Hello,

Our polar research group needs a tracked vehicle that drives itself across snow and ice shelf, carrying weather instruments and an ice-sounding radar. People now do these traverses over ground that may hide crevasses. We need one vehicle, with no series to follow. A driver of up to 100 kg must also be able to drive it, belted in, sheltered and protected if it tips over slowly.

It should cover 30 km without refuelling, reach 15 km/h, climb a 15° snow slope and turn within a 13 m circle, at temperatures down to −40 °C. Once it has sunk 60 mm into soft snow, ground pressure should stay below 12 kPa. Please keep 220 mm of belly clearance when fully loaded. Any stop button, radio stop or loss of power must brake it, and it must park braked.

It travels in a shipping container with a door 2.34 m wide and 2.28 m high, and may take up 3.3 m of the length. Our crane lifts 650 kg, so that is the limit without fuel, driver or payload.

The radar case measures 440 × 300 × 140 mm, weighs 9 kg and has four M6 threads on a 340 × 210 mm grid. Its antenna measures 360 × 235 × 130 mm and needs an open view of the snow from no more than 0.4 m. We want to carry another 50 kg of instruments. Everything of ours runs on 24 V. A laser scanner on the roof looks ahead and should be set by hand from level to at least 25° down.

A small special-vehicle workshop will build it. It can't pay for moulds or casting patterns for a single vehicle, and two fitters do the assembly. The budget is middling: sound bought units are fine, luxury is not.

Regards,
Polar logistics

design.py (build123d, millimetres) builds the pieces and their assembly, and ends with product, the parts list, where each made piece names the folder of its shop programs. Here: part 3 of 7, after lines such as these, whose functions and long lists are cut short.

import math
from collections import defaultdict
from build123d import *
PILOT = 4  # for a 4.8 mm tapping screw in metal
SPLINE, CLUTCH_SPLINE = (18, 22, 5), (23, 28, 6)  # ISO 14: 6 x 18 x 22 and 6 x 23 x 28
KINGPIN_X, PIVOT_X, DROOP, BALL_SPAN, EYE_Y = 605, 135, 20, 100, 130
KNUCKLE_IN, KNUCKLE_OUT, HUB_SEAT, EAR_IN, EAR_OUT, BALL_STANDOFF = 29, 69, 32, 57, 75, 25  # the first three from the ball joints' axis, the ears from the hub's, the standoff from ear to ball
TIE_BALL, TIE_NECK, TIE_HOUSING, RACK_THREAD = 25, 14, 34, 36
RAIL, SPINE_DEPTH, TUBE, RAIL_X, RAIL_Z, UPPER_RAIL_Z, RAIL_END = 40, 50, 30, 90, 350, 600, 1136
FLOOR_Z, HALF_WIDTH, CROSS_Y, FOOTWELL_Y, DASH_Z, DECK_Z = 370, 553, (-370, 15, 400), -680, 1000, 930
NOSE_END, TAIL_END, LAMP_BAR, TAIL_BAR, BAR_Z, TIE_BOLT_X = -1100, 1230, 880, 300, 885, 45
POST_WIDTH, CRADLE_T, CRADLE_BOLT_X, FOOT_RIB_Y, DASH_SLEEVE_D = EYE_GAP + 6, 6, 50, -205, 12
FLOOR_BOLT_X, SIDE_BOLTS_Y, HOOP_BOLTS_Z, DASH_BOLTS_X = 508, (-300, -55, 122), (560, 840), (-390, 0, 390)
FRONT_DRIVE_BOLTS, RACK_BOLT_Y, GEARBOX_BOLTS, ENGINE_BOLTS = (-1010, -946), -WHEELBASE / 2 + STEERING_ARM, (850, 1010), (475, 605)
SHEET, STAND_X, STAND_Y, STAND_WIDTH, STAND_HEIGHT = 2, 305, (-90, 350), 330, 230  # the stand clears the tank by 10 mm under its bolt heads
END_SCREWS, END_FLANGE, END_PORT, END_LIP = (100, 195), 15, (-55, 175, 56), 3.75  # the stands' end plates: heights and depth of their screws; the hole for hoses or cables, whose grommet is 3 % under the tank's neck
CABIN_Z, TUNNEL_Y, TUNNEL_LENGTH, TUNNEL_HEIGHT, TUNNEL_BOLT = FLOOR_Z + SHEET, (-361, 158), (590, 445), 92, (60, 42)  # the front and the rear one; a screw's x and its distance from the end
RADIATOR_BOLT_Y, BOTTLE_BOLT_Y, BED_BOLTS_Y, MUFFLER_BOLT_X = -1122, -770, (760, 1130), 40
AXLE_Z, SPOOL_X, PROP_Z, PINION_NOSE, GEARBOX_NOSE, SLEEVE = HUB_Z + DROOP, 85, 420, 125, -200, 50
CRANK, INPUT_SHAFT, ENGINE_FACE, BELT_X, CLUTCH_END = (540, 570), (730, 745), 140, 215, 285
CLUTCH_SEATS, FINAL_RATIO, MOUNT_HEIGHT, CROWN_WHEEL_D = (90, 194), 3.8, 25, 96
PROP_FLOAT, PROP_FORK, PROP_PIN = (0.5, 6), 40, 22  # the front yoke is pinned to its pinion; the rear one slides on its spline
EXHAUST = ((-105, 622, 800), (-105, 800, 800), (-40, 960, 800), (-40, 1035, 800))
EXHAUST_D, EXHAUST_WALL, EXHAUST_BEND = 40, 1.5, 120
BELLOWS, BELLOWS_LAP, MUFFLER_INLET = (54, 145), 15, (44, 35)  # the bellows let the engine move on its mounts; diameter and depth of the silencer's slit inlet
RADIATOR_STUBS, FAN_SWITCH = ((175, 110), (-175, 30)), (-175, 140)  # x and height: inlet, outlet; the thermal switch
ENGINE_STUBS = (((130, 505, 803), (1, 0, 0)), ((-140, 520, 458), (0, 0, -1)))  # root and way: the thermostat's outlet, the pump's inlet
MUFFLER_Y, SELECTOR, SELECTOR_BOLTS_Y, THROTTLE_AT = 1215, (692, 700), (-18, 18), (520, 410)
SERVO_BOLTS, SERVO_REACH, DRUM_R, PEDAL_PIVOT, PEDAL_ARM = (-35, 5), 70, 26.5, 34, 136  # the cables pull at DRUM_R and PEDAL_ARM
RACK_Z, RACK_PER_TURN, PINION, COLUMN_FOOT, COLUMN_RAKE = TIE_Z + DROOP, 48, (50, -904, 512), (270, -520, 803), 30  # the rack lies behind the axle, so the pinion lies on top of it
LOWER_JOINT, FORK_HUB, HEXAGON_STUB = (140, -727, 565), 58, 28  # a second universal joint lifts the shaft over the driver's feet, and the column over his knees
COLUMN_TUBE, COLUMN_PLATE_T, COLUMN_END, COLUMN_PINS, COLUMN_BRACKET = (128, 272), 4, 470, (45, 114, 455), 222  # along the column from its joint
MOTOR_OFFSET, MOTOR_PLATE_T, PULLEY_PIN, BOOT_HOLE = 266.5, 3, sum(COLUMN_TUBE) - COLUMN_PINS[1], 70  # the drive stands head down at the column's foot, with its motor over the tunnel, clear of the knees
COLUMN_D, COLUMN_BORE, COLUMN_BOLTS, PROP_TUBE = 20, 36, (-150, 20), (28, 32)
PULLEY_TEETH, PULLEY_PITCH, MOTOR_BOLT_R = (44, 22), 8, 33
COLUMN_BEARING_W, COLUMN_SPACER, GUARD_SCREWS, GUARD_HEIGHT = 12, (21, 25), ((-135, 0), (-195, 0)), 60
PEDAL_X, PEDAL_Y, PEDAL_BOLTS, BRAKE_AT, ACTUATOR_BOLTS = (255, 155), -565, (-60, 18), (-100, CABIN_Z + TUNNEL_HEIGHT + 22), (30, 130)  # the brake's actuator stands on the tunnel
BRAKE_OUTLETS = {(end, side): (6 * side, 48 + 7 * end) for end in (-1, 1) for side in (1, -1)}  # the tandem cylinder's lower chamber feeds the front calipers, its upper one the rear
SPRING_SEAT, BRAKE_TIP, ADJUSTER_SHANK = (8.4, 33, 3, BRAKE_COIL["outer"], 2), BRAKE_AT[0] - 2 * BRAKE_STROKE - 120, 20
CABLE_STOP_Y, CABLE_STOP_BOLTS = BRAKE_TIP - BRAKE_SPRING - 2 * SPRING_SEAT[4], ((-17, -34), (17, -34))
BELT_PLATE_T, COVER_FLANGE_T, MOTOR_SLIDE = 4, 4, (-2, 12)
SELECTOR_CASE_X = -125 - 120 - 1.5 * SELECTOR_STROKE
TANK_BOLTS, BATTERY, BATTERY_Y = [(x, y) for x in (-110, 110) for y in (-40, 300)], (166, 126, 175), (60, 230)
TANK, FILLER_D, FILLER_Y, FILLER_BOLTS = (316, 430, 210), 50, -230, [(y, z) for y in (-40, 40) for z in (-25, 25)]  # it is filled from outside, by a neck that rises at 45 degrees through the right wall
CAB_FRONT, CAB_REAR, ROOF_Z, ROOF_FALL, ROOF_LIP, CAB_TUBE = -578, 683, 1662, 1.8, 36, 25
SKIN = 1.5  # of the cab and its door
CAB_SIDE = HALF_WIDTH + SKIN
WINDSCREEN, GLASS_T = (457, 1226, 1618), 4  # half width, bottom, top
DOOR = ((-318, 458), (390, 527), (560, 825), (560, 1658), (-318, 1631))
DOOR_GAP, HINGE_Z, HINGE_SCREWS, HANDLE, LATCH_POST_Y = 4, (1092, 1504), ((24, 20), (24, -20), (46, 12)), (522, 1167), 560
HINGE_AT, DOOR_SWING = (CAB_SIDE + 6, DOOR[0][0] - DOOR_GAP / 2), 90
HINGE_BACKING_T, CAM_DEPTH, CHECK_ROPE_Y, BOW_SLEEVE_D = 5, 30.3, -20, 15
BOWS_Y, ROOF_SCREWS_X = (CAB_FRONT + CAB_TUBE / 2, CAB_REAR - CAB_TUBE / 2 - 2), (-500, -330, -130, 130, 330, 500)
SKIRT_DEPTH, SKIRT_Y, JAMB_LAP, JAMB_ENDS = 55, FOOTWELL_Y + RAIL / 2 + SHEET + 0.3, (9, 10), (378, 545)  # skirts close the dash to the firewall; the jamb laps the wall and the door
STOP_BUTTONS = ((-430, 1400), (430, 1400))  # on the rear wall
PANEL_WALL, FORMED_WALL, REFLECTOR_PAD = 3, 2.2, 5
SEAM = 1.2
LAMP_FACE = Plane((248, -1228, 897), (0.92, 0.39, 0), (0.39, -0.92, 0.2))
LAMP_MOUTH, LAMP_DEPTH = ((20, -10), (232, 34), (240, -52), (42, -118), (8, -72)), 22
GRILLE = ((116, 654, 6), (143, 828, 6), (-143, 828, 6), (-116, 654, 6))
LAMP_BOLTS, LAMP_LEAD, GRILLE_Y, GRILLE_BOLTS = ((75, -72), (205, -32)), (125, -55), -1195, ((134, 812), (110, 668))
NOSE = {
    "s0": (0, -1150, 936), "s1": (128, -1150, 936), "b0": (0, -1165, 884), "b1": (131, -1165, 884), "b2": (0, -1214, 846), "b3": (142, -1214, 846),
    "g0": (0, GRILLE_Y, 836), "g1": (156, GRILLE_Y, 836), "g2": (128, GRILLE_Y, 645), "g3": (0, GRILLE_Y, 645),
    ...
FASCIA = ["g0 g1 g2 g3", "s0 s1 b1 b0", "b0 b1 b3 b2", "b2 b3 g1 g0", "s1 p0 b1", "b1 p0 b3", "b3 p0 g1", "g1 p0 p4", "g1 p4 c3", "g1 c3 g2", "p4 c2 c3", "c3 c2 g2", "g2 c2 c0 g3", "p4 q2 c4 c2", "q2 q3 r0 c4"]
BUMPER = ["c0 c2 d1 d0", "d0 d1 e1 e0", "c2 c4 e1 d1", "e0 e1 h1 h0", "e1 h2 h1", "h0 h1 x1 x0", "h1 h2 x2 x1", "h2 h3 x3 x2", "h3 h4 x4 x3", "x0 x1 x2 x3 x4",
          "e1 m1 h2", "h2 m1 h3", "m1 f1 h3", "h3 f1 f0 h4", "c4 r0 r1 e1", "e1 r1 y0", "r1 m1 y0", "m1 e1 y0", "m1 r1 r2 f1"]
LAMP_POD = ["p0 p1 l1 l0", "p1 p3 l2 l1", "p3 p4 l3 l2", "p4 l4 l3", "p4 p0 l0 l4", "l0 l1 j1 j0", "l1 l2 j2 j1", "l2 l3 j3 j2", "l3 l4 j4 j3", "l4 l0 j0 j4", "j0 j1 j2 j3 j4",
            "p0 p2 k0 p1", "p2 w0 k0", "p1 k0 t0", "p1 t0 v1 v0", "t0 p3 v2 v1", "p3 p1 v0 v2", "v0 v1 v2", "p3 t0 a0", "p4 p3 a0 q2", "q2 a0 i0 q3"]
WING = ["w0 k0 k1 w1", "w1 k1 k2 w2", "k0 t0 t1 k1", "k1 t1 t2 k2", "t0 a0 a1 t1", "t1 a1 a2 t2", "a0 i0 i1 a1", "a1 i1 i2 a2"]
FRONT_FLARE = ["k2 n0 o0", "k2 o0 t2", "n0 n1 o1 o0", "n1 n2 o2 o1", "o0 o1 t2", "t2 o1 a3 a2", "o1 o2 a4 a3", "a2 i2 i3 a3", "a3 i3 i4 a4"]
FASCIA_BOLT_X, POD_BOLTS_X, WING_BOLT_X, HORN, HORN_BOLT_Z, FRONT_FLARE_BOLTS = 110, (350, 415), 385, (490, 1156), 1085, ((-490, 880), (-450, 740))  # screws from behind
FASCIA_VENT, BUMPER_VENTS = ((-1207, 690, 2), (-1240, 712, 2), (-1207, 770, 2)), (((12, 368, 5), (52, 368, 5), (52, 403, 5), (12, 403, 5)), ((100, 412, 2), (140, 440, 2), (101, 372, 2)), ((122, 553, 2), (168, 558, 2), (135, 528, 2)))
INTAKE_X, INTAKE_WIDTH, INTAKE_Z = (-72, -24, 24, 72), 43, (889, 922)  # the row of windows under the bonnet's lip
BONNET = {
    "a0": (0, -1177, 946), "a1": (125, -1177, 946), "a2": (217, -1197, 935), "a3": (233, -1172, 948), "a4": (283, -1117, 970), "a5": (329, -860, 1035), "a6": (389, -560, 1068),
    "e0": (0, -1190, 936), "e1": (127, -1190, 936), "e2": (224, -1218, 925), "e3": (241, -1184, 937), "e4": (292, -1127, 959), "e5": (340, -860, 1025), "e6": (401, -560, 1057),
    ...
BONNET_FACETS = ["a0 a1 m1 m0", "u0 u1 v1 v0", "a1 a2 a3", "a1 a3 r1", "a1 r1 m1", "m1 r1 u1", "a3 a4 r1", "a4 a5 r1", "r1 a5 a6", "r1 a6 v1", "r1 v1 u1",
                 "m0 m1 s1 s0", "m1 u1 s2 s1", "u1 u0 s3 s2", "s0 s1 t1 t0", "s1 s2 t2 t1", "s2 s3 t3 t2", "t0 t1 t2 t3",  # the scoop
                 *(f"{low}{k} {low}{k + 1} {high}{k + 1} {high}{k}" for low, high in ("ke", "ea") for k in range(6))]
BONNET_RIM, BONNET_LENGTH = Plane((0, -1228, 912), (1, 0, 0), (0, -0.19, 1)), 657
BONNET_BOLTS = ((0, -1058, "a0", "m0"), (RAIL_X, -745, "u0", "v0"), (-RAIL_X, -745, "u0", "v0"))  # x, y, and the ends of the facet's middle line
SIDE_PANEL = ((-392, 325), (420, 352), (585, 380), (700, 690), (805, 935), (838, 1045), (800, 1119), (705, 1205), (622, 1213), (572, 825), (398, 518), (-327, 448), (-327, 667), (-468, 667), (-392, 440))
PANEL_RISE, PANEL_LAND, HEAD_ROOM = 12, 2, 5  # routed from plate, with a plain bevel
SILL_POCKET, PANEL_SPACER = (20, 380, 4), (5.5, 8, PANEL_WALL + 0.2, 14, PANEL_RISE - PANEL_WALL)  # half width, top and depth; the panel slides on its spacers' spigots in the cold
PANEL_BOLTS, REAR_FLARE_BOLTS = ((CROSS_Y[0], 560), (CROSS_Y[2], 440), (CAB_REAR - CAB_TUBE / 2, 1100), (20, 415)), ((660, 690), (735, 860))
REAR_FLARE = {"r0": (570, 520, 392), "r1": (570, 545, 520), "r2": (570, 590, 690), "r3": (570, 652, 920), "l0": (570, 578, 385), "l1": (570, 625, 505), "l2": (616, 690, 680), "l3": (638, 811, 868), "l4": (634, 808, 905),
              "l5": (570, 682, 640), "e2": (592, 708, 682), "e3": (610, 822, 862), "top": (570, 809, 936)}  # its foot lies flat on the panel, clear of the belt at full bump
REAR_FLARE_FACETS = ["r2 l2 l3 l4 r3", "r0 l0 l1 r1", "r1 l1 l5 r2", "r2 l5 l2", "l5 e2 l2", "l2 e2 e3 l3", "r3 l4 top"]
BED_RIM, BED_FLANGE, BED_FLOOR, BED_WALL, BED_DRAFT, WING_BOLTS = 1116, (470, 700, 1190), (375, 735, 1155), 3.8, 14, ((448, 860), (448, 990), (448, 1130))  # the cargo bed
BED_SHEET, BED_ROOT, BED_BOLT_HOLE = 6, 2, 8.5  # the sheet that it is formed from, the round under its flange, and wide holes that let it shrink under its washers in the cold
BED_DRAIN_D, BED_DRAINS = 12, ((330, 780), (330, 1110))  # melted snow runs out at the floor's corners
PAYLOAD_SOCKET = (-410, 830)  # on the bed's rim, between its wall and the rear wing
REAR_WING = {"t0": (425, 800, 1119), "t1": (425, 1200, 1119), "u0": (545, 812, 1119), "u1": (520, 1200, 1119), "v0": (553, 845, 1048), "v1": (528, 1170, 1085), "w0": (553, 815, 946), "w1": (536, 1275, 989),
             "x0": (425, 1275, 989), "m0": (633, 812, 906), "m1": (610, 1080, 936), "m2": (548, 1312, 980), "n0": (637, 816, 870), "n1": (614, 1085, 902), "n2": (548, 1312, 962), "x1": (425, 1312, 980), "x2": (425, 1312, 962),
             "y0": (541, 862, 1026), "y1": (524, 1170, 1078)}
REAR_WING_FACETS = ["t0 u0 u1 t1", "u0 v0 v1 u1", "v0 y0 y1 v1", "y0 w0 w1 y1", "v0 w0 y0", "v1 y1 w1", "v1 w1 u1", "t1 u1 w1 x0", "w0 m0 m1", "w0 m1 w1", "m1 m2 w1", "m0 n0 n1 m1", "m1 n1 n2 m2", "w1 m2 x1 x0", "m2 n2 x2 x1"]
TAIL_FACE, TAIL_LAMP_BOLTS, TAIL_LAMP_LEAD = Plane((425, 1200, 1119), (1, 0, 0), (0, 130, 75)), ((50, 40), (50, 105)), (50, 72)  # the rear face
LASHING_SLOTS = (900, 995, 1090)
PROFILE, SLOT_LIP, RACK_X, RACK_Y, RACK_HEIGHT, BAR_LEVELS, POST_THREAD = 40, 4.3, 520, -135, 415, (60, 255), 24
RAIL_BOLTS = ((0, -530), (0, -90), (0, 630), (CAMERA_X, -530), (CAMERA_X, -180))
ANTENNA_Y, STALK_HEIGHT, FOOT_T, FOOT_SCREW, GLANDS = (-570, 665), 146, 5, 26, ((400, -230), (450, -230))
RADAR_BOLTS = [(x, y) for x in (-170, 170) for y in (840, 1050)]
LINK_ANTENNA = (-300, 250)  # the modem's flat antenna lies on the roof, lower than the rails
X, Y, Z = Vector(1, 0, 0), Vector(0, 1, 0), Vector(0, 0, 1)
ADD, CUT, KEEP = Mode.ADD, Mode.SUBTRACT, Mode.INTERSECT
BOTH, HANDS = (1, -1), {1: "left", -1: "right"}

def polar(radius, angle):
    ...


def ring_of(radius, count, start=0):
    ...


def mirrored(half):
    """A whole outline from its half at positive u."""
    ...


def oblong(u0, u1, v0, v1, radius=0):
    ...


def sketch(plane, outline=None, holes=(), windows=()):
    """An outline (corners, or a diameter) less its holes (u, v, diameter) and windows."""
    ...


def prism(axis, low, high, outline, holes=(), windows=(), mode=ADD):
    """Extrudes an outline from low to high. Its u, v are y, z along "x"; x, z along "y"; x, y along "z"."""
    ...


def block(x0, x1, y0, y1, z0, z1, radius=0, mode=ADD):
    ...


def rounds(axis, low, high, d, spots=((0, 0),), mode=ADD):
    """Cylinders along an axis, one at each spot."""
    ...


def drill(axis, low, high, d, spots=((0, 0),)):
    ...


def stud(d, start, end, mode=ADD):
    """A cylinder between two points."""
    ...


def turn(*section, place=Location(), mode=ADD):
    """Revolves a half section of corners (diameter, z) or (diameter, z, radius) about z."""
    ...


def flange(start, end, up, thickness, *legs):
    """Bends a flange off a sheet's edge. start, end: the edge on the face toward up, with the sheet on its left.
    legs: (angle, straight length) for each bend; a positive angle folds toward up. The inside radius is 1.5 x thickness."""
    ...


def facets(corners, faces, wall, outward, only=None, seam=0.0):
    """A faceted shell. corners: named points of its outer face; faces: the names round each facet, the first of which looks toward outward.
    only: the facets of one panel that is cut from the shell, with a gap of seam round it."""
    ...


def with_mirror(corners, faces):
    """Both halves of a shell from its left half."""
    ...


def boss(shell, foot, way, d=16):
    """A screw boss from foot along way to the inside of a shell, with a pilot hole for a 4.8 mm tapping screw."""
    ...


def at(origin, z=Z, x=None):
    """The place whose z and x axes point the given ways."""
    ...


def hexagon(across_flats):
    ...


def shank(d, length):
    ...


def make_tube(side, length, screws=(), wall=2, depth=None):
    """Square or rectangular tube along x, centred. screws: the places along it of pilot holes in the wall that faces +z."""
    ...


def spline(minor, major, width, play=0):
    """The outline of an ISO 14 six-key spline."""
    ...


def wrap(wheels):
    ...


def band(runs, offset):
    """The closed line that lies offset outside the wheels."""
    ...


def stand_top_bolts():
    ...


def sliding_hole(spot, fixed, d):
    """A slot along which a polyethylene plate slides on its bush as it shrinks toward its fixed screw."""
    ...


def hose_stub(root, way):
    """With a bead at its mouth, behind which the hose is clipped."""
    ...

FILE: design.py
def make_rubber_mount():
    with BuildPart() as part:
        turn((0, 0), (34, 0), (34, 3), (29, 12), (34, MOUNT_HEIGHT - 3), (34, MOUNT_HEIGHT), (8, MOUNT_HEIGHT), (8, MOUNT_HEIGHT + 13), (0, MOUNT_HEIGHT + 13))
        drill("z", 0, 16, 8)
    return part.part


def make_clutch(seat, d):
    """Two sheaves and the housing of the weights or the cam, along z from the vehicle's middle."""
    low, high, lean = BELT_X - 12.2, BELT_X + 12.2, (d - seat) / 2 * math.tan(math.radians(13))
    with BuildPart() as part:
        turn((0, ENGINE_FACE + 20), (50, ENGINE_FACE + 20), (60, low - lean - 12), (d, low - lean - 5), (d, low - lean), (seat, low), (seat, high), (d, high + lean), (d, high + lean + 5),
             (130, high + lean + 12), (120, CLUTCH_END - 6), (60, CLUTCH_END), (0, CLUTCH_END))
        prism("z", ENGINE_FACE, CLUTCH_END, spline(*CLUTCH_SPLINE), mode=CUT)
    return part.part


def make_belt(seats, apart, thickness, width):
    """Lies on two wheels, the first at the origin and the second on the x axis."""
    runs = wrap([((0, 0), seats[0] / 2), ((apart, 0), seats[1] / 2)])
    with BuildPart() as part:
        extrude(Face(band(runs, thickness), [band(runs, 0)]), width / 2, both=True)
    return part.part


def belt_case(offset):
    return Face(band(wrap([((0, 0), 96), ((math.dist(CRANK, INPUT_SHAFT), 0), 124)]), offset))


def belt_lean():
    return math.degrees(math.atan2(INPUT_SHAFT[1] - CRANK[1], INPUT_SHAFT[0] - CRANK[0]))


def belt_case_bolts():
    return [(x, way * y) for x, y in ((10, 107), (math.dist(CRANK, INPUT_SHAFT) - 60, 128)) for way in BOTH]


def make_belt_case_plate():
    apart, lean = math.dist(CRANK, INPUT_SHAFT), belt_lean()
    fixings = [(x + u, v) for x, r in ((0, 50), (apart, 36)) for u, v in ring_of(r, 2, 90 - lean)]
    with BuildPart() as part:
        extrude(belt_case(18), BELT_PLATE_T, dir=Z)
        drill("z", 0, BELT_PLATE_T, 40, [(0, 0), (apart, 0)])
        drill("z", 0, BELT_PLATE_T, 6.6, fixings)
        drill("z", 0, BELT_PLATE_T, 5, belt_case_bolts())
    return part.part


def make_belt_cover():
    depth = CLUTCH_END - ENGINE_FACE + 14
    with BuildPart() as part:
        extrude(belt_case(3), depth, dir=Z)
        fillet(part.edges().group_by(Axis.Z)[-1], 16)
        extrude(belt_case(18), COVER_FLANGE_T, dir=Z)
        with BuildPart(mode=CUT) as room:
            extrude(belt_case(0), depth - 3, dir=Z)
            fillet(room.edges().group_by(Axis.Z)[-1], 13)
        drill("z", 0, COVER_FLANGE_T, 5.5, belt_case_bolts())
        for x in range(60, 160, 20):  # cooling slots
            block(x, x + 8, -45, 45, depth - 4, depth, 3.5, CUT)
    return part.part


def prop_fork():
    """The fork of a propeller shaft's joint about the origin, on a hub toward +z; its pins lie along x."""
    turn((0, 26), (68, 26), (68, 30), (36, PROP_FORK), (0, PROP_FORK))
    for way in BOTH:
        prism("x", *sorted((way * 21.1, way * 31)), [(-13, 28), (-13, -13, 12), (13, -13, 12), (13, 28)], [(0, 0, 16.1)])


def make_slip_yoke():
    end = PROP_FORK + SLEEVE
    with BuildPart() as part:
        prop_fork()
        rounds("z", PROP_FORK, end, 36)
        prism("z", PROP_FORK - 4, end, spline(*SPLINE), mode=CUT)
        turn((0, end - 2), (20, end - 2), (24, end), (0, end), mode=CUT)
        drill("x", -18, 18, 6, [(0, end - PROP_PIN)])
    return part.part


def make_weld_yoke():
    with BuildPart() as part:
        prop_fork()
        turn((0, PROP_FORK), (34, PROP_FORK), (34, PROP_FORK + 8), (27.8, PROP_FORK + 8), (27.8, PROP_FORK + 15), (26.8, PROP_FORK + 16), (0, PROP_FORK + 16))
    return part.part


def make_prop_cross():
    with BuildPart() as part:
        for axis in "xy":
            rounds(axis, -21, 21, 20)
            rounds(axis, -31, 31, 16)
    return part.part


def make_exhaust_pipe():
    with BuildPart() as part:
        with BuildLine():
            path = FilletPolyline(*EXHAUST, radius=EXHAUST_BEND)
        with BuildSketch(Plane(path @ 0, z_dir=path % 0)):
            Circle(EXHAUST_D / 2)
            Circle(EXHAUST_D / 2 - EXHAUST_WALL, mode=CUT)
        sweep()
    return part.part


def make_muffler():
    """About its own middle, with a hanger that reaches the tail bar."""
    hanger = BAR_Z - EXHAUST[3][2]
    with BuildPart() as part:
        turn((0, -200), (100, -200), (130, -185), (130, 185), (100, 200), (0, 200), place=at((0, 0, 0), X))
        rounds("y", -85, -40, MUFFLER_INLET[0], [(EXHAUST[3][0], 0)])
        rounds("y", 40, 100, 40, [(120, -15)])
        prism("y", TUBE / 2, TUBE / 2 + 3, oblong(-60, 60, 50, hanger + 14, 6), [(way * MUFFLER_BOLT_X, hanger, 5.5) for way in BOTH])
        drill("y", -85, MUFFLER_INLET[1] - 85, EXHAUST_D, [(EXHAUST[3][0], 0)])
        block(EXHAUST[3][0] - 1, EXHAUST[3][0] + 1, -85, -68, -25, 0, mode=CUT)
        drill("y", 40, 100, 36, [(120, -15)])
    return part.part


def make_airbox():
    """About the throttle body's mouth."""
    with BuildPart() as part:
        prism("x", -230, -20, oblong(-100, 110, -70, 80, 30))
        rounds("x", -20, 25, 60)
        rounds("y", 110, 135, 60, [(-150, 20)])
        drill("x", 0, 25, 52)
    return part.part


def make_radiator():
    """Stands on the upper rails, with its fan and shroud behind it."""
    with BuildPart() as part:
        block(-165, 165, 20, 52, 4, 232)
        for way in BOTH:
            block(*sorted((way * 160, way * 190)), 16, 56, 0, 238, 8)
            prism("z", 0, 4, oblong(way * RAIL_X - 16, way * RAIL_X + 16, -10, 50, 5), [(way * RAIL_X, 0, 5.5)])
        for z in range(14, 226, 12):
            block(-156, 156, 20, 23, z, z + 6, mode=CUT)
        rounds("y", 52, 85, 216, [(0, 118)])
        drill("y", 60, 85, 56, [(u, 118 + v) for u, v in ring_of(72, 6)])
        rounds("y", 85, 112, 80, [(0, 118)])
        rounds("y", 56, 72, 18, [FAN_SWITCH])
        rounds("y", 56, 68, 6, [(RADIATOR_STUBS[1][0], 205)])  # overflow
        for x, z in RADIATOR_STUBS:
            hose_stub((x, 56, z), Y)
    return part.part


def coolant_ports():
    """Root and way of the radiator's inlet and outlet, then of the engine's outlet and inlet."""
    return [*((Vector(x, RADIATOR_BOLT_Y + 56, UPPER_RAIL_Z + RAIL / 2 + z), Y) for x, z in RADIATOR_STUBS), *((Vector(root), Vector(way)) for root, way in ENGINE_STUBS)]


def make_coolant_bottle():
    with BuildPart() as part:
        prism("z", 0, 4, oblong(-RAIL_X - 14, RAIL_X + 14, -16, 16, 5), [(way * RAIL_X, 0, 5.5) for way in BOTH])
        block(-65, 65, -45, 45, 0, 160, 20)
        rounds("z", 160, 185, 42)
    return part.part


def make_fuel_tank():
    (x, y, z), middle = TANK, sum(STAND_Y) / 2
    with BuildPart() as part:
        block(-x / 2, x / 2, middle - y / 2, middle + y / 2, 0, z, 35)
        rounds("y", STAND_Y[0] - 45, middle, FILLER_D, [END_PORT[:2]])
        drill("z", 0, 14, 6, TANK_BOLTS)
    return part.part


def filler_line():
    """The filler's way: from the tank's stand, round a corner, to the outer face of the right wall."""
    x, z = END_PORT[0] - STAND_X, CABIN_Z + END_PORT[1]
    return Vector(x, STAND_Y[0] - 10, z), Vector(x, FILLER_Y, z), Vector(-CAB_SIDE, FILLER_Y, z + CAB_SIDE + x)


def make_filler_hose():
    start, corner, wall = filler_line()
    with BuildPart() as part:
        with BuildLine() as line:
            FilletPolyline(start, corner, wall - (wall - corner).normalized() * 50, radius=70)
        sweep(sketch(Plane(start, z_dir=Y), FILLER_D + 8, [(0, 0, FILLER_D - 0.6)]), line.line)
    return part.part


def make_hose_clip(d):
    """Drawn tight to this diameter; its worm lies toward +x."""
    with BuildPart() as part:
        prism("z", -6, 6, d + 1.6, [(0, 0, d)])
        rounds("y", -10, 14, 10, [(d / 2 + 5.4, 0)])
    return part.part


def make_filler_neck():
    """About the place where it passes the wall, with its cap on."""
    way = Vector(-1, 0, 1).normalized()
    with BuildPart() as part:
        prism("x", -3, 0, oblong(-50, 50, -50, 50, 12), [(*c, 5.5) for c in FILLER_BOLTS])
        turn((0, -90), (FILLER_D - 2, -90), (FILLER_D, -88), (FILLER_D, 44), (68, 44), (68, 62, 4), (0, 62), place=at((0, 0, 0), way))
        turn((0, -90), (FILLER_D - 4, -90), (FILLER_D - 4, 44), (0, 44), place=at((0, 0, 0), way), mode=CUT)
    return part.part


# ---------------------------------------------------------------- steering and controls

def pinion_way():
    return (Vector(LOWER_JOINT) - Vector(PINION)).normalized()


def shaft_way():
    return (Vector(COLUMN_FOOT) - Vector(LOWER_JOINT)).normalized()


def make_rack_housing():
    foot, pinion = FLOOR_Z + CRADLE_T - RACK_Z, at(Vector(PINION) - Vector(0, RACK_BOLT_Y, RACK_Z), pinion_way())
    with BuildPart() as part:
        rounds("x", -72, 72, 34)
        for way in BOTH:
            block(way * CRADLE_BOLT_X - 12, way * CRADLE_BOLT_X + 12, -13, 13, foot, -8, 5)
        turn((0, -14), (30, -14), (30, 50), (0, 50), place=pinion)
        drill("x", -72, 72, 22.1)
        turn((0, -10.2), (17.1, -10.2), (17.1, 25.2), (14.1, 25.2), (14.1, 50), (0, 50), place=pinion, mode=CUT)
        drill("z", foot, foot + 22, 10, [(way * CRADLE_BOLT_X, 0) for way in BOTH])
    return part.part


def make_steering_rack():
    end = PIVOT_X - BALL_STANDOFF
    with BuildPart() as part:
        rounds("z", -end, end, 22)
        for way in BOTH:
            drill("z", *sorted((way * end, way * (end - RACK_THREAD))), 12)
    return part.part


def make_rack_pinion():
    with BuildPart() as part:
        turn((0, -10), (17, -10), (17, 25), (14, 25), (14, 52), (0, 52))
        prism("z", 52, 52 + HEXAGON_STUB, hexagon(12))
    return part.part


def fork():
    """The fork of a universal joint about the origin, on a hub toward +z; its pins lie along x."""
    turn((0, 20), (44, 20), (34, 34), (34, FORK_HUB), (0, FORK_HUB))
    for way in BOTH:
        prism("x", *sorted((way * 15.2, way * 21)), [(-9, 22), (-9, -9, 8), (9, -9, 8), (9, 22)], [(0, 0, 10.1)])


def make_steering_shaft(end):
    """A fork on a shaft whose end slides over a hexagon."""
    with BuildPart() as part:
        fork()
        rounds("z", FORK_HUB, end, COLUMN_D)
        prism("z", end - HEXAGON_STUB - 2, end, hexagon(12.1), mode=CUT)
    return part.part


def make_lower_fork():
    """Its hexagon is turned so that the shaft's two joints even out each other's swing."""
    _, lower, upper, _ = cross_axes()
    with BuildPart() as part:
        fork()
        prism("z", FORK_HUB, FORK_HUB + HEXAGON_STUB, ring_of(12 / math.sqrt(3), 6, lower.get_signed_angle(upper, shaft_way())))
    return part.part


def through_firewall():
    """Where the steering shaft meets the firewall's front face."""
    return Vector(COLUMN_FOOT) + shaft_way() * ((FOOTWELL_Y + RAIL / 2 - COLUMN_FOOT[1]) / shaft_way().Y)


def make_steering_boot():
    """Snaps into the firewall. Its membrane carries a sleeve that closes round the steering shaft."""
    seat, ends = at(through_firewall(), Y), [through_firewall() + shaft_way() * 25 * way for way in BOTH]
    with BuildPart() as part:
        add(seat * make_grommet(BOOT_HOLE))
        stud(BOOT_HOLE - 4, through_firewall(), through_firewall() + Y * SHEET)
        stud(COLUMN_D + 7, *ends)
        stud(COLUMN_D - 0.8, *ends, CUT)
    return part.part


def make_column_fork():
    with BuildPart() as part:
        fork()
        drill("z", 30, FORK_HUB, 20.05)
        drill("x", -20, 20, 6, [(0, COLUMN_PINS[0])])
    return part.part


def make_joint_cross():
    with BuildPart() as part:
        for axis in "xy":
            rounds(axis, -15, 15, 13)
            rounds(axis, -21, 21, 10)
    return part.part


def make_column():
    with BuildPart() as part:
        rounds("z", 31, COLUMN_END, COLUMN_D)
        drill("x", -10, 10, 6, [(0, z) for z in COLUMN_PINS])
    return part.part


def make_column_tube():
    (low, high), seat = COLUMN_TUBE, 41.99
    lower, upper = low + COLUMN_BEARING_W, high - COLUMN_BEARING_W
    with BuildPart() as part:
        turn((43, low), (50, low), (50, high - 0.5), (49, high), (43, high), (seat, high - 0.5), (seat, upper), (COLUMN_BORE, upper), (COLUMN_BORE, lower), (seat, lower), (seat, low + 0.5))
    return part.part


def make_column_bracket():
    """Square to the column, with a leg that is bolted to the dash tube."""
    low, t, (across, along) = COLUMN_BRACKET, COLUMN_PLATE_T, polar(1, COLUMN_RAKE)
    edge, (left, right) = (CROSS_Y[0] + TUBE / 2 + 2.5 * t - COLUMN_FOOT[1] - (low + 2.5 * t) * across) / along, (COLUMN_BOLTS[0] - 20, COLUMN_BOLTS[1] + 20)
    with BuildPart() as part:
        prism("z", low, low + t, [(left, edge), (right, edge), (right, 36, 30), (-25, 36, 30), (-70, edge + 24, 30), (left, edge + 14, 8)], [(0, 0, 50.3)])
        flange((left, edge, low + t), (right, edge, low + t), Z, t, (COLUMN_RAKE, 34))
        for x in COLUMN_BOLTS:
            stud(6.6, *(Plane(on_column()).to_local_coords(Vector(COLUMN_FOOT[0] + x, CROSS_Y[0] + y, DASH_Z - TUBE / 2)) for y in (0, TUBE)), CUT)
    return part.part

def make_motor_plate():
    """A channel that closes the belt guard. The motor slides in slots to fit and tension the belt."""
    low, t, tip, root = COLUMN_TUBE[1], MOTOR_PLATE_T, Vector(-MOTOR_OFFSET - 46, 42), Vector(68, 77)
    slot = lambda u, v, r: oblong(u - MOTOR_OFFSET + MOTOR_SLIDE[0] - r, u - MOTOR_OFFSET + MOTOR_SLIDE[1] + r, v - r, v + r, r - 0.1)
    slots = [slot(0, 0, 13), *(slot(u, v, 3.3) for u, v in ring_of(MOTOR_BOLT_R, 4, 45))]
    with BuildPart() as part:
        prism("z", low, low + t, [(tip.X, -tip.Y), (root.X, -root.Y, 64), (root.X, root.Y, 64), (tip.X, tip.Y)], [(0, 0, 43), *((*c, 5.5) for c in GUARD_SCREWS)], slots)
        for way in BOTH:
            flange(*[(p.X, way * p.Y, low + t) for p in (tip + (root - tip) * 0.8, tip)][::way], Z, t, (-90, 18))
    return part.part


def pulley_d(teeth):
    return round(teeth * PULLEY_PITCH / math.pi - 1.37, 1)  # HTD 8M


def make_pulley(teeth, bore, hub):
    """Its hub starts on the level of the tube's end and holds the cross pin."""
    low, d = COLUMN_TUBE[1], pulley_d(teeth)
    with BuildPart() as part:
        rounds("z", low + 24, low + 56, d)
        drill("z", low + 24, low + 56, 5, ring_of(d / 2 - 1, teeth))
        turn((0, low + hub), (25, low + hub), (25, low + 7), (34, low + 7), (34, low + 22), (d + 10, low + 22), (d + 10, low + 24), (0, low + 24))
        rounds("z", low + 56, low + 58, d + 10)
        drill("z", low, low + 58, bore)
        drill("x", -20, 20, 6, [(0, PULLEY_PIN)])
    return part.part


def make_belt_guard():
    """Stands on the motor plate and keeps fingers out of the steering belt."""
    runs = wrap([((0, 0), 64), ((-MOTOR_OFFSET, 0), 39)])
    with BuildPart() as part:
        extrude(Face(band(runs, 2.5)), GUARD_HEIGHT, dir=Z)
        fillet(part.edges().group_by(Axis.Z)[-1], 4)
        extrude(Face(band(runs, 0)), GUARD_HEIGHT - 2.5, dir=Z, mode=CUT)
        rounds("z", 0, GUARD_HEIGHT - 2, 13, GUARD_SCREWS)
        drill("z", 0, 16, 3.8, GUARD_SCREWS)
        drill("z", 0, GUARD_HEIGHT, COLUMN_D + 4)
    return part.part


def make_steering_motor():
    face = COLUMN_TUBE[1]
    with BuildPart() as part:
        turn((0, face - 215), (60, face - 215), (76, face - 205), (76, face - 85), (82, face - 85), (82, face), (0, face))
        block(-20, 20, 30, 52, face - 190, face - 150, 4)
        drill("z", face - 60, face, 18.1)
        drill("z", face - 50.2, face - 29.8, 31)
        drill("z", face - 14, face, 6, ring_of(MOTOR_BOLT_R, 4, 45))
    return part.part


def make_steering_motor_shaft():
    face = COLUMN_TUBE[1]
    with BuildPart() as part:
        turn((0, face - 59), (18, face - 59), (18, face - 50), (30, face - 50), (30, face - 30), (18, face - 30), (18, face + 56), (0, face + 56))
        drill("x", -10, 10, 6, [(0, PULLEY_PIN)])
    return part.part


def make_encoder_case():
    low = COLUMN_TUBE[0]
    with BuildPart() as part:
        turn((26.1, low - 26), (62, low - 26), (62, low + 12), (50, low + 12), (50, low), (44, low), (44, low - 2), (26.1, low - 2))
        rounds("y", 28, 48, 14, [(0, low - 14)])
    return part.part


def make_steering_wheel():
    with BuildPart() as part:
        turn((0, COLUMN_END - 28), (34, COLUMN_END - 28), (34, COLUMN_END - 4), (90, COLUMN_END + 4), (84, COLUMN_END + 26), (0, COLUMN_END + 30))
        turn(*((d, COLUMN_END + z, 11) for d, z in ((272, 16), (328, 16), (328, 44), (272, 44))))
        for angle in (10, 90, 170):
            stud(18, (*polar(25, angle), COLUMN_END + 14), (*polar(150, angle), COLUMN_END + 30))
        drill("z", COLUMN_END - 28, COLUMN_END + 1, 20.05)
        drill("x", -20, 20, 6, [(0, COLUMN_PINS[2])])
    return part.part


def make_actuator_case(stroke):
    """A screw actuator along z, its foot at x = -22 and its motor toward +x."""
    with BuildPart() as part:
        block(-22, 20, -20, 20, 0, stroke + 105, 5)
        block(-22, 64, -22, 22, -25, 0, 12)
        rounds("z", 0, 95, 40, [(42, 0)])
        drill("z", 70, stroke + 85, 26)
        drill("z", 70, stroke + 105, 20.1)
        drill("x", -22, -13.2, 6, [(0, z) for z in ACTUATOR_BOLTS])
    return part.part


def make_actuator_rod(stroke):
    """Stands on its piston's back face."""
    with BuildPart() as part:
        turn((0, 0), (25.9, 0), (25.9, 15), (20, 15), (20, stroke + 50), (8, stroke + 50), (8, stroke + 32), (0, stroke + 32))
    return part.part


def make_selector_bracket():
    """Its foot lies on the gearbox at x = 0; the actuator stands on z = 0."""
    with BuildPart() as part:
        block(-360, -10, -28, 28, -4, 0)
        flange((-10, -28, 0), (-10, 28, 0), Z, 4, (-90, 40))
        drill("x", -4, 0, 6.6, [(y, -33) for y in SELECTOR_BOLTS_Y])
        drill("z", -4, 0, 6.6, [(SELECTOR_CASE_X + 62 + z, 0) for z in ACTUATOR_BOLTS])
    return part.part


def make_cable_adjuster():
    """Its head takes the sheath, or the cable's nipple, and bears on z = 0."""
    with BuildPart() as part:
        prism("z", 0, 12, hexagon(13))
        shank(8, ADJUSTER_SHANK)
        drill("z", -ADJUSTER_SHANK, 12, 5.4)
    return part.part


def make_cable_stop():
    """The sheath of the brake's cable bears on one face of its upright, and the brake's spring on the other."""
    with BuildPart() as part:
        prism("z", 0, 3, [(-28, -46, 6), (28, -46, 6), (28, -7.5), (-28, -7.5)], [(*c, 6.6) for c in CABLE_STOP_BOLTS])
        flange((28, -7.5, 3), (-28, -7.5, 3), Z, 3, (90, 28))
        drill("y", -3, 0, 8.5, [(0, 22)])
    return part.part


def make_servo_plate():
    """The sheath of the servo's cable bears on its flange."""
    top = SERVO_REACH + 12
    with BuildPart() as part:
        prism("z", 0, 3, [(-38, -50, 8), (38, -50, 8), (38, top), (-38, top)], [(-20, SERVO_REACH, 6.6), (20, SERVO_REACH, 6.6), *((0, v, 6.6) for v in SERVO_BOLTS)])
        flange((38, top, 3), (-38, top, 3), Z, 3, (90, 72))
        drill("y", top, top + 8, 8.5, [(DRUM_R, 68)])
    return part.part


def make_servo_case():
    with BuildPart() as part:
        block(-20, 20, -46, 30, 0, 58, 6)
        drill("z", 30, 58, 10.1, [(0, 10)])
        drill("z", 34.8, 45.2, 19, [(0, 10)])
        drill("z", 0, 12, 6, [(0, v) for v in SERVO_BOLTS])
    return part.part


def make_servo_drum():
    with BuildPart() as part:
        turn((0, 31), (10, 31), (10, 35), (18, 35), (18, 45), (10, 45), (10, 60), (58, 60), (58, 62.8), (2 * DRUM_R - 4, 62.8), (2 * DRUM_R - 4, 67.2), (58, 67.2), (58, 70), (0, 70))
        drill("z", 60, 70, 6, [(16, 0)])
    return part.part


def make_pedal_box(cylinder):
    """Stands on the floor, under its pedal's pivot; the brake's carries the tandem master cylinder, its four outlets and its divided reservoir."""
    with BuildPart() as part:
        block(-28, 28, -72, 28, 0, 14, 6)
        for way in BOTH:
            prism("x", *sorted((way * 8.2, way * 16)), [(-24, 14), (-14, 48, 12), (14, 48, 12), (24, 14)], [(0, PEDAL_PIVOT, 10.1)])
        prism("y", -54, -44, mirrored([(22, 14), (9, PEDAL_PIVOT + PEDAL_ARM + 10, 6)]), [(0, PEDAL_PIVOT + PEDAL_ARM, 6)])  # the stop for the cable's sheath
        if cylinder:
            rounds("z", 14, 75, 30, [(0, -56)])
            rounds("z", 75, 100, 36, [(0, -60)])
            rounds("y", -76, -64, 9, BRAKE_OUTLETS.values())
        drill("z", 0, 12, 6, [(0, y) for y in PEDAL_BOLTS])
    return part.part


def make_pedal():
    with BuildPart() as part:
        rounds("x", -16, 16, 10)
        prism("x", -8, 8, [(-11, -11, 10), (11, -11, 10), (32, 150), (20, 152)])
        prism("x", -32, 32, [(24, 110, 2), (34, 108, 2), (45, 185, 2), (35, 187, 2)])
    return part.part


# ---------------------------------------------------------------- cab

def roof_z(y):
    return ROOF_Z + (y - CAB_FRONT) * math.tan(math.radians(ROOF_FALL))


def on_roof(x=0, y=CAB_FRONT, z=0):
    """A place on the roof's upper face."""
    return Pos(0, CAB_FRONT, ROOF_Z) * Rot(ROOF_FALL, 0, 0) * Pos(x, y - CAB_FRONT, z + SKIN)


def inset(corners, by):
    """An anticlockwise outline moved inward."""
    points, moved = [Vector(c[:2]) for c in corners], []
    for k, p in enumerate(points):
        a, b = (Z.cross(way).normalized() for way in (p - points[k - 1], points[(k + 1) % len(points)] - p))
        moved.append(tuple(p + (a + b) * (by / (1 + a.dot(b))))[:2])
    return moved


def hinge_screws(way):
    return [(HINGE_AT[1] + way * y, z + dz) for z in HINGE_Z for y, dz in HINGE_SCREWS[:3 if way > 0 else 2]]


def sill_bolts():
    return [(y, FLOOR_Z - TUBE / 2) for y in SIDE_BOLTS_Y]


def door_opening():
    return [(*c, 6) for c in inset(DOOR, -DOOR_GAP)]


def make_side_wall(door):
    front, rear, sill = CAB_FRONT - SKIN, CAB_REAR + SKIN, FLOOR_Z - TUBE + 3
    outline = [(front, roof_z(front)), (front, 900), (-462, 660), (-388, 440), (-388, sill), (160, sill), (420, 358), (570, 384), (rear, 690), (rear, roof_z(rear))]
    holes = [*((*c, 5.5) for c in (*sill_bolts(), *PANEL_BOLTS[:3], *FRONT_FLARE_BOLTS)), (*PANEL_BOLTS[3], PILOT)]
    _, y, z = filler_line()[2]
    holes += [(*c, 5.5) for c in (hinge_screws(-1) if door else [(y + u, z + v) for u, v in FILLER_BOLTS])]
    with BuildPart() as part:
        prism("y", -SKIN / 2, SKIN / 2, outline, holes, [door_opening() if door else oblong(y - 26, y + 26, z - 39, z + 37, 22)])
    return part.part


def make_front_wall():
    half, low, high = WINDSCREEN
    with BuildPart() as part:
        prism("y", -SKIN, 0, oblong(-HALF_WIDTH, HALF_WIDTH, DASH_Z + SHEET, roof_z(CAB_FRONT - SKIN)), [(side * HORN[0], HORN_BOLT_Z, 5.5) for side in BOTH], [oblong(-half, half, low, high, 6)])
    return part.part


def make_rear_wall():
    with BuildPart() as part:
        prism("y", 0, SKIN, oblong(-HALF_WIDTH, HALF_WIDTH, DECK_Z, roof_z(CAB_REAR)), [(*c, 22.3) for c in STOP_BUTTONS])  # IEC 60947-5-1, 22 mm
    return part.part


def make_roof():
    """Its upper face is z = 0; y counts from the front wall."""
    x, y0, y1 = CAB_SIDE + 2, -SKIN - 4, CAB_REAR - CAB_FRONT + SKIN + 4
    corners = [(-x, y0), (x, y0), (x, y1), (-x, y1)]
    holes = [*((x, y, 6.6) for x, y in RAIL_BOLTS), *((side * RACK_X, RACK_Y, 9) for side in BOTH), *((*c, 20.5) for c in (*GLANDS, LINK_ANTENNA)), *((x, y, 5.5) for x in ROOF_SCREWS_X for y in BOWS_Y)]
    with BuildPart() as part:
        prism("z", -SKIN, 0, corners, [(u, v - CAB_FRONT, d) for u, v, d in holes])
        for a, b in zip(corners, [*corners[1:], corners[0]]):
            flange((*a, 0), (*b, 0), Z, SKIN, (-90, ROOF_LIP - 2.5 * SKIN))
    return part.part


def make_rack_bow():
    with BuildPart() as part:
        add(make_tube(CAB_TUBE, 2 * HALF_WIDTH))
        drill("z", -CAB_TUBE, CAB_TUBE, BOW_SLEEVE_D, [(side * RACK_X, 0) for side in BOTH])
    return part.part


def make_windscreen():
    half, low, high = WINDSCREEN
    with BuildPart() as part:
        prism("z", 0, GLASS_T, oblong(-half - 16, half + 16, low - 16, high + 14, 15))
    return part.part


def make_door_skin():
    with BuildPart() as part:
        prism("y", -SKIN / 2, SKIN / 2, [(*c, 3) for c in DOOR], [*((*c, 5.5) for c in hinge_screws(1)), (*HANDLE, 20.3)])
    return part.part


def make_door_jamb():
    """Backs the door's front, top and bottom edges. The latch post and the rear hoop back the rest."""
    low, high = JAMB_ENDS
    with BuildPart() as part:
        prism("y", -SKIN / 2, SKIN / 2, inset(DOOR, -DOOR_GAP - JAMB_LAP[0]), windows=[[(*c, 6) for c in inset(DOOR, JAMB_LAP[1])]])
        prism("y", -SKIN, SKIN, [(low, 0), (CAB_REAR, 0), (CAB_REAR, 1700), (high, 1700), (high, 1600), (low, 1600)], mode=CUT)
    return part.part


def make_door_seal():
    """Lines the opening; the door's edge squeezes its lip."""
    with BuildPart() as part:
        prism("y", -SKIN / 2, SKIN / 2, door_opening(), windows=[[(*c, 2.5) for c in inset(DOOR, 0.5)]])
    return part.part


def make_kick_panel():
    with BuildPart() as part:
        prism("y", -1, 1, [(*DOOR[0], 3), (*DOOR[1], 3), (535, 782, 3), (DOOR[0][0], 678, 3)])
    return part.part


def make_hinge_leaf(door):
    """About the hinge's pin; the cab's wall lies at x = -6."""
    way = 1 if door else -1
    holes = [(way * y, z, 5.5) for y, z in HINGE_SCREWS[:3 if door else 2]]
    with BuildPart() as part:
        prism("x", -6, -3, [(way * 6.5, -34), (way * (58 if door else 36), -34, 6), (way * (58 if door else 36), 34, 6), (way * 6.5, 34)], holes)
        for z0, z1 in ([(-16.8, 16.8)] if door else [(-34, -17), (17, 34)]):
            rounds("z", z0, z1, 11.6)
            block(-5.8, -3, *sorted((0, way * 7)), z0, z1)
        if door:  # the lug that meets the other leaf when the door is open
            prism("z", -16.8, 16.8, [tuple(Vector(c).rotate(Axis.Z, DOOR_SWING))[:2] for c in ((-3, 0), (-3, -13), (1, -13), (5, 0))])
        rounds("z", -34, 34, 6.1 if door else 6, mode=CUT if door else ADD)
    return part.part


def make_hinge_backing(count):
    with BuildPart() as part:
        prism("z", 0, HINGE_BACKING_T, oblong(13, 57 if count > 2 else 35, -31, 31, 4), [(y, z, 5) for y, z in HINGE_SCREWS[:count]])
    return part.part


def make_handle_rose():
    with BuildPart() as part:
        turn((12.1, -18), (20, -18), (20, 0), (50, 0), (48, 4), (26, 10), (12.1, 10))
    return part.part


def make_handle_lever():
    """The lever points toward +x; the square end takes the cam."""
    with BuildPart() as part:
        turn((0, 3 - CAM_DEPTH), (12, 3 - CAM_DEPTH), (12, 10.2), (22, 10.2), (20, 44), (0, 46))
        prism("y", -9, 9, [(-22, 30, 4), (-20, 46, 6), (40, 48, 40), (125, 42, 2), (125, 36, 2), (30, 32, 30)])
        block(-4, 4, -4, 4, 0.2 - CAM_DEPTH, 3 - CAM_DEPTH)
        drill("z", -CAM_DEPTH, -16, 5)
    return part.part


def make_latch_cam():
    """Its tongue swings behind the latch post; its long arm opens the door from inside."""
    with BuildPart() as part:
        prism("z", 0, 3, [(10, -105, 9), (13, 13, 10), (-48, 10, 8), (-48, -10, 8), (-13, -13, 6), (-10, -105, 9)], windows=[oblong(-4.1, 4.1, -4.1, 4.1)])
    return part.part


def make_thin_nut(d, across_flats):
    with BuildPart() as part:
        prism("z", 0, 5, hexagon(across_flats), [(0, 0, d)])
    return part.part


def make_stop_button():
    with BuildPart() as part:
        turn((0, -40), (22, -40), (22, 0), (30, 0), (30, 10), (20, 10), (20, 18), (40, 20), (40, 27), (24, 32), (0, 33))
    return part.part


def make_switch(width, length, height):
    """A 22 mm panel switch, with the sizes of its button, key or knob."""
    with BuildPart() as part:
        turn((0, -40), (22, -40), (22, 0), (30, 0), (30, 8), (28, 10), (0, 10))
        block(-width / 2, width / 2, -length / 2, length / 2, 10, 10 + height, 0.45 * width)
    return part.part


def make_seat():
    with BuildPart() as part:
        prism("x", -215, 215, [(-85, 0, 15), (350, 0, 15), (378, 660, 12), (345, 665, 12), (295, 95, 40), (-85, 125, 35)])
        prism("y", -140, 380, mirrored([(215, 0), (215, 430, 60), (120, 560, 40), (105, 670)]), mode=KEEP)
        drill("z", 0, 18, 8, stand_top_bolts())
    return part.part


# ---------------------------------------------------------------- bodywork

def nose_panel(faces, whole=False):
    corners, skin = with_mirror(NOSE, [*FASCIA, *BUMPER, *LAMP_POD, *WING, *FRONT_FLARE])
    return facets(corners, skin, PANEL_WALL, -Y, with_mirror(NOSE, faces)[1] if whole else faces, SEAM)


def right_hand(left):
    with BuildPart() as part:
        add(mirror(left, Plane.YZ, mode=Mode.PRIVATE))
    return part.part


def make_fascia():
    shell = nose_panel(FASCIA, True)
    with BuildPart() as part:
        add(shell)
        prism("y", GRILLE_Y - 1, GRILLE_Y + 6, mirrored([(97, 660, 12), (124, 826, 12)]), mode=CUT)
        prism("y", GRILLE_Y + PANEL_WALL, GRILLE_Y + 6, GRILLE, mode=CUT)
        drill("y", GRILLE_Y - 1, GRILLE_Y + 6, 5.2, [(side * x, z) for x, z in GRILLE_BOLTS for side in BOTH])
        for x in INTAKE_X:
            prism("y", NOSE["b0"][1], NOSE_END, oblong(x - INTAKE_WIDTH / 2, x + INTAKE_WIDTH / 2, *INTAKE_Z, 5), mode=CUT)
        for side in BOTH:
            prism("x", *sorted((side * 130, side * 168)), FASCIA_VENT, mode=CUT)
            boss(shell, (side * FASCIA_BOLT_X, NOSE_END, BAR_Z), -Y)
    return part.part


def make_grille():
    """Staggered slots in a plate that lies behind the fascia's window."""
    slots = [(x, z) for row, z in enumerate(range(668, 822, 12)) for x in range(-120 + 12 * (row % 2), 121, 24) if abs(x) < 88 + (z - 660) * 0.16]
    with BuildPart() as part:
        prism("z", 0, 1.5, GRILLE, [(side * x, z, 3.8) for x, z in GRILLE_BOLTS for side in BOTH])
        with BuildSketch():
            with Locations(*slots):
                SlotOverall(22, 10)
        extrude(amount=1.5, mode=CUT)
    return part.part


def bumper_bolts():
    return [(side * TIE_BOLT_X, z + 4) for z in (RAIL_Z, UPPER_RAIL_Z) for side in BOTH]


def make_bumper():
    shell = nose_panel(BUMPER, True)
    with BuildPart() as part:
        add(shell)
        for vent in BUMPER_VENTS:
            for side in BOTH:
                prism("y", -1300, -RAIL_END, [(side * x, z, r) for x, z, r in vent], mode=CUT)
        for x, z in bumper_bolts():
            boss(shell, (x, -RAIL_END, z), -Y)
    return part.part


def reflector_seat():
    """In the middle of the three-cornered hollow beside the headlamp."""
    a, b, c = (Vector(NOSE[name]) for name in ("v0", "v2", "v1"))
    weights = [(b - c).length, (c - a).length, (a - b).length]
    return Plane(sum((p * w for p, w in zip((a, b, c), weights)), Vector()) / sum(weights), z_dir=(b - a).cross(c - a)).offset(1)


def make_reflector():
    with BuildPart() as part:
        turn((0, -14), (5, -14), (5, 0), (32, 0), (30, 6), (16, 11), (0, 12))
    return part.part


def make_lamp_pod_left():
    shell = nose_panel(LAMP_POD)
    with BuildPart() as part:
        add(shell)
        for x in POD_BOLTS_X:
            boss(shell, (x, NOSE_END, BAR_Z), -Y)
        for u, v in LAMP_BOLTS:
            stud(5.5, LAMP_FACE.from_local_coords((u, v, -30)), LAMP_FACE.from_local_coords((u, v, -15)), CUT)
        stud(18, LAMP_FACE.from_local_coords((*LAMP_LEAD, -30)), LAMP_FACE.from_local_coords((*LAMP_LEAD, -15)), CUT)
        turn((5.5, -REFLECTOR_PAD), (34, -REFLECTOR_PAD), (34, 0), (5.5, 0), place=reflector_seat().location)
        stud(5.5, reflector_seat().from_local_coords((0, 0, -REFLECTOR_PAD)), reflector_seat().origin, CUT)
    return part.part


def make_headlamp_left():
    """A faceted lens over three reflectors."""
    floor, lens = LAMP_FACE.offset(-LAMP_DEPTH), [(30, -46), (56, -16), (208, 16), (216, -40), (84, -90), (42, -82)]
    with BuildPart() as part:
        loft([sketch(floor, lens), sketch(floor.offset(14), inset(lens[::-1], 4)[::-1])], ruled=True)
        for u, v, d in ((78, -50, 58), (135, -34, 54), (184, -18, 44)):
            turn((0, 13), (d, 13), (0.8 * d, 19), (0.4 * d, 23), (0, 24), place=floor.location * Pos(u, v), mode=ADD)
        for u, v in LAMP_BOLTS:
            stud(5, floor.from_local_coords((u, v, 0)), floor.from_local_coords((u, v, 11)), CUT)
    return part.part


def make_wing_left():
    shell, (x, top), wall = nose_panel(WING), HORN, CAB_FRONT - SKIN
    with BuildPart() as part:
        add(shell)
        loft([sketch(Plane.XY.offset(z), oblong(x - half, x + half, wall - long, wall)) for z, half, long in ((1040, 42, 86), (1105, 27, 58), (top, 7, 16))], ruled=True)
        stud(3.8, (x, wall, HORN_BOLT_Z), (x, wall - 18, HORN_BOLT_Z), CUT)
        boss(shell, (WING_BOLT_X, NOSE_END + TUBE / 2, BAR_Z + TUBE / 2), Z)
        block(0, 700, wall, 0, 900, 1200, mode=CUT)
    return part.part


def make_front_flare_left():
    shell = nose_panel(FRONT_FLARE)
    with BuildPart() as part:
        add(shell)
        block(0, CAB_SIDE, CAB_FRONT - SKIN, 0, 600, 1200, mode=CUT)
        for y, z in FRONT_FLARE_BOLTS:
            boss(shell, (CAB_SIDE, y, z), X)
    return part.part


def bonnet_shell():
    """The bonnet before it is trimmed, standing on the plane of its rim."""
    corners, faces = with_mirror(BONNET, BONNET_FACETS)
    return facets({name: BONNET_RIM.to_local_coords(Vector(p)) for name, p in corners.items()}, faces, FORMED_WALL, Z)


def bonnet_seat(x, y, front, rear):
    """Where a screw bears on the bonnet, with z square to the facet."""
    a, b = Vector(BONNET[front]), Vector(BONNET[rear])
    return at(a + (b - a) * ((y - a.Y) / (b.Y - a.Y)) + X * x, X.cross(b - a))


def make_bonnet():
    with BuildPart() as part:
        add(bonnet_shell())
        block(-500, 500, -100, BONNET_LENGTH, 0, 200, mode=KEEP)
        for bolt in BONNET_BOLTS:
            turn((0, -6), (5.5, -6), (5.5, 3), (0, 3), place=BONNET_RIM.location.inverse() * bonnet_seat(*bolt), mode=CUT)
    return part.part


def make_bonnet_bracket(bolt, foot):
    """Its lip lies under the bonnet at z = 0; its leg stands upright on the chassis."""
    seat = bonnet_seat(*bolt) * Pos(0, 0, -FORMED_WALL)
    angle = 90 - Plane(seat).z_dir.get_angle(Z)
    knee = (seat * Pos(0, -18, -12.5)).position.Z
    with BuildPart() as part:
        prism("z", -5, 0, [(-12, -18), (12, -18), (12, 14, 5), (-12, 14, 5)], [(0, 0, 5)])
        flange((-12, -18, 0), (12, -18, 0), Z, 5, (-angle, knee - foot))
    return part.part


def sill_pockets():
    half, top, _ = SILL_POCKET
    return [oblong(y - half, y + half, SIDE_PANEL[0][1] - 10, top, 6) for y in SIDE_BOLTS_Y[1:]]


def head_rooms():
    """Behind the sill, for the heads of the cab's screws."""
    return [oblong(y - 11, y + 7, z - 5.5, z + 5.5, 5.4) for y, z in sill_bolts()[1:]]


def make_side_panel_left():
    """Sill and rear quarter, bevelled at 45 degrees; x, y of the piece are the vehicle's y, z. Its second screw is the fixed one."""
    bevel, (half, top, depth) = PANEL_RISE - PANEL_LAND, SILL_POCKET
    first, second, *others = inset(SIDE_PANEL, bevel + 1)
    on_sill = lambda y: (y, first[1] + (second[1] - first[1]) * (y - first[0]) / (second[0] - first[0]))
    round_pockets = [c for y in SIDE_BOLTS_Y[1:] for c in (on_sill(y - half - 6), (y - half - 6, top + 6), (y + half + 6, top + 6), on_sill(y + half + 6))]
    with BuildPart() as part:
        prism("z", 0, PANEL_LAND, SIDE_PANEL)
        add(Solid.make_loft([Wire.make_polygon([(*c, PANEL_LAND + z) for c in inset(SIDE_PANEL, z)]) for z in (0, bevel)], ruled=True))
        prism("z", 0, PANEL_RISE - PANEL_WALL, [(*c, 6) for c in (first, *round_pockets, second, *others)], mode=CUT)
        for pocket, room in zip(sill_pockets(), head_rooms()):
            prism("z", PANEL_RISE - depth, PANEL_RISE, pocket, mode=CUT)
            prism("z", 0, HEAD_ROOM, room, mode=CUT)
        for spot in PANEL_BOLTS:
            extrude(sliding_hole(spot, PANEL_BOLTS[1], PANEL_SPACER[1] + 0.4), PANEL_RISE, mode=CUT)
        drill("z", 0, PANEL_RISE, 5.5, REAR_FLARE_BOLTS)
    return part.part


def make_rear_flare_left():
    shell, face = facets(REAR_FLARE, REAR_FLARE_FACETS, PANEL_WALL, X), CAB_SIDE + PANEL_RISE
    with BuildPart() as part:
        add(shell)
        for y, z in REAR_FLARE_BOLTS:
            boss(shell, (face, y, z), X)
    return part.part


def bed_form(skin):
    """The room in the bed, upside down on z = 0, with skin round it."""
    (half, y0, y1), depth = BED_FLOOR, BED_RIM - DECK_Z - BED_WALL + skin
    with BuildPart() as part:
        loft([sketch(Plane.XY.offset(z), oblong(-half - out, half + out, y0 - out, y1 + out, 45 + out)) for z, out in ((0, BED_DRAFT + skin), (depth, skin))], ruled=True)
        fillet(part.edges().group_by(Axis.Z)[-1], 14 + skin)
    return part.part


def make_bed():
    half, y0, y1 = BED_FLANGE
    with BuildPart() as part:
        block(-half, half, y0, y1, 0, BED_WALL)
        add(bed_form(BED_WALL))
        fillet(part.faces().filter_by(Plane.XY).sort_by(Axis.Z)[1].inner_wires()[0].edges(), BED_ROOT)
        add(bed_form(0), mode=CUT)
        for d, spots in ((5.5, WING_BOLTS), (BED_BOLT_HOLE, [(RAIL_X, y) for y in BED_BOLTS_Y]), (BED_DRAIN_D, BED_DRAINS)):
            drill("z", 0, 300, d, [(side * x, y) for side in BOTH for x, y in spots])
        drill("z", 0, 300, 6.6, RADAR_BOLTS)
        drill("z", 0, BED_WALL, 20.5, [(-PAYLOAD_SOCKET[0], PAYLOAD_SOCKET[1])])
    return part.part


def make_rear_wing_left():
    with BuildPart() as part:
        add(facets(REAR_WING, REAR_WING_FACETS, PANEL_WALL, Z))
        block(425, BED_FLANGE[0] + 1, 790, BED_FLANGE[2] + 1, BED_RIM - 10, BED_RIM, mode=CUT)
        drill("z", BED_RIM - 2, BED_RIM + 5, 5.5, WING_BOLTS)
        for d, (u, v) in ((12, TAIL_LAMP_LEAD), *((5.5, c) for c in TAIL_LAMP_BOLTS)):
            stud(d, TAIL_FACE.from_local_coords((u, v, -6)), TAIL_FACE.from_local_coords((u, v, 2)), CUT)
        for y in LASHING_SLOTS:
            prism("x", 510, 560, oblong(y, y + 50, BED_RIM - 22, BED_RIM - 8, 5), mode=CUT)
    return part.part


def make_tail_lamp_left():
    with BuildPart() as part:
        loft([sketch(TAIL_FACE, [(5, 8), (98, 8), (110, 132), (5, 132)]), sketch(TAIL_FACE.offset(30), [(12, 22), (96, 22), (106, 124), (12, 124)])], ruled=True)
        for u, v in TAIL_LAMP_BOLTS:
            stud(5, TAIL_FACE.from_local_coords((u, v, 0)), TAIL_FACE.from_local_coords((u, v, 12)), CUT)
    return part.part


# ---------------------------------------------------------------- rack and sensors

def profile_outline():
    """40 x 40 with four 8 mm slots."""
    lip, side = PROFILE / 2 - SLOT_LIP, [(20, -20, 3)]
    half = [(20, 4.1, 0.5), (lip, 4.1, 0.5), (lip, 10.2, 0.5), (12, 10.2, 1), (6, 4.2, 1)]
    side += [(u, -v, r) for u, v, r in half] + half[::-1]
    return [(*tuple(Vector(u, v).rotate(Axis.Z, turned))[:2], r) for turned in range(0, 360, 90) for u, v, r in side]


def make_profile(length, tapped=False):
    with BuildPart() as part:
        prism("z", 0, length, profile_outline(), [(0, 0, 6.8)], [oblong(u - 3.2, u + 3.2, v - 3.2, v + 3.2, 1.2) for u in (-15, 15) for v in (-15, 15)])
        if tapped:
            drill("z", 0, POST_THREAD, 8)
    return part.part


def make_end_cap():
    """Its peg is pressed into the profile's core."""
    with BuildPart() as part:
        block(-PROFILE / 2, PROFILE / 2, -PROFILE / 2, PROFILE / 2, -4, 0, 3)
        turn((0, 0), (6.85, 0), (6.85, 9), (5.5, 10), (0, 10))
    return part.part


def make_slot_nut(d):
    """Bears on the slot's lips at z = 0; the slot runs along x."""
    with BuildPart() as part:
        prism("x", -10, 10, mirrored([(3.9, 2), (3.9, 0), (7, 0), (7, -3.5), (4.2, -6.5)]))
        drill("z", -7, 2, d)
    return part.part


def make_corner_bracket():
    """Its legs lie along +x and +z."""
    with BuildPart() as part:
        prism("y", -14, 14, [(0, 0), (38, 0), (38, 4), (4, 38), (0, 38)])
        block(4, 40, -11, 11, 4, 40, mode=CUT)
        drill("z", 0, 4, 6.6, [(24, 0)])
        drill("x", 0, 4, 6.6, [(0, 24)])
    return part.part


def threaded_end(d, pitch, length, shoulder, way):
    """The corners of a stud, from its tip over the thread and its relief to the shoulder."""
    root, relief = round(d - 1.5 * pitch, 1), math.ceil(1.5 * pitch)
    corners = [(0, relief + length), (d - 1.4 * pitch, relief + length), (d, relief + length - 0.7 * pitch), (d, relief), (root, relief), (root, 0)]
    return [(across, shoulder + way * z) for across, z in corners]
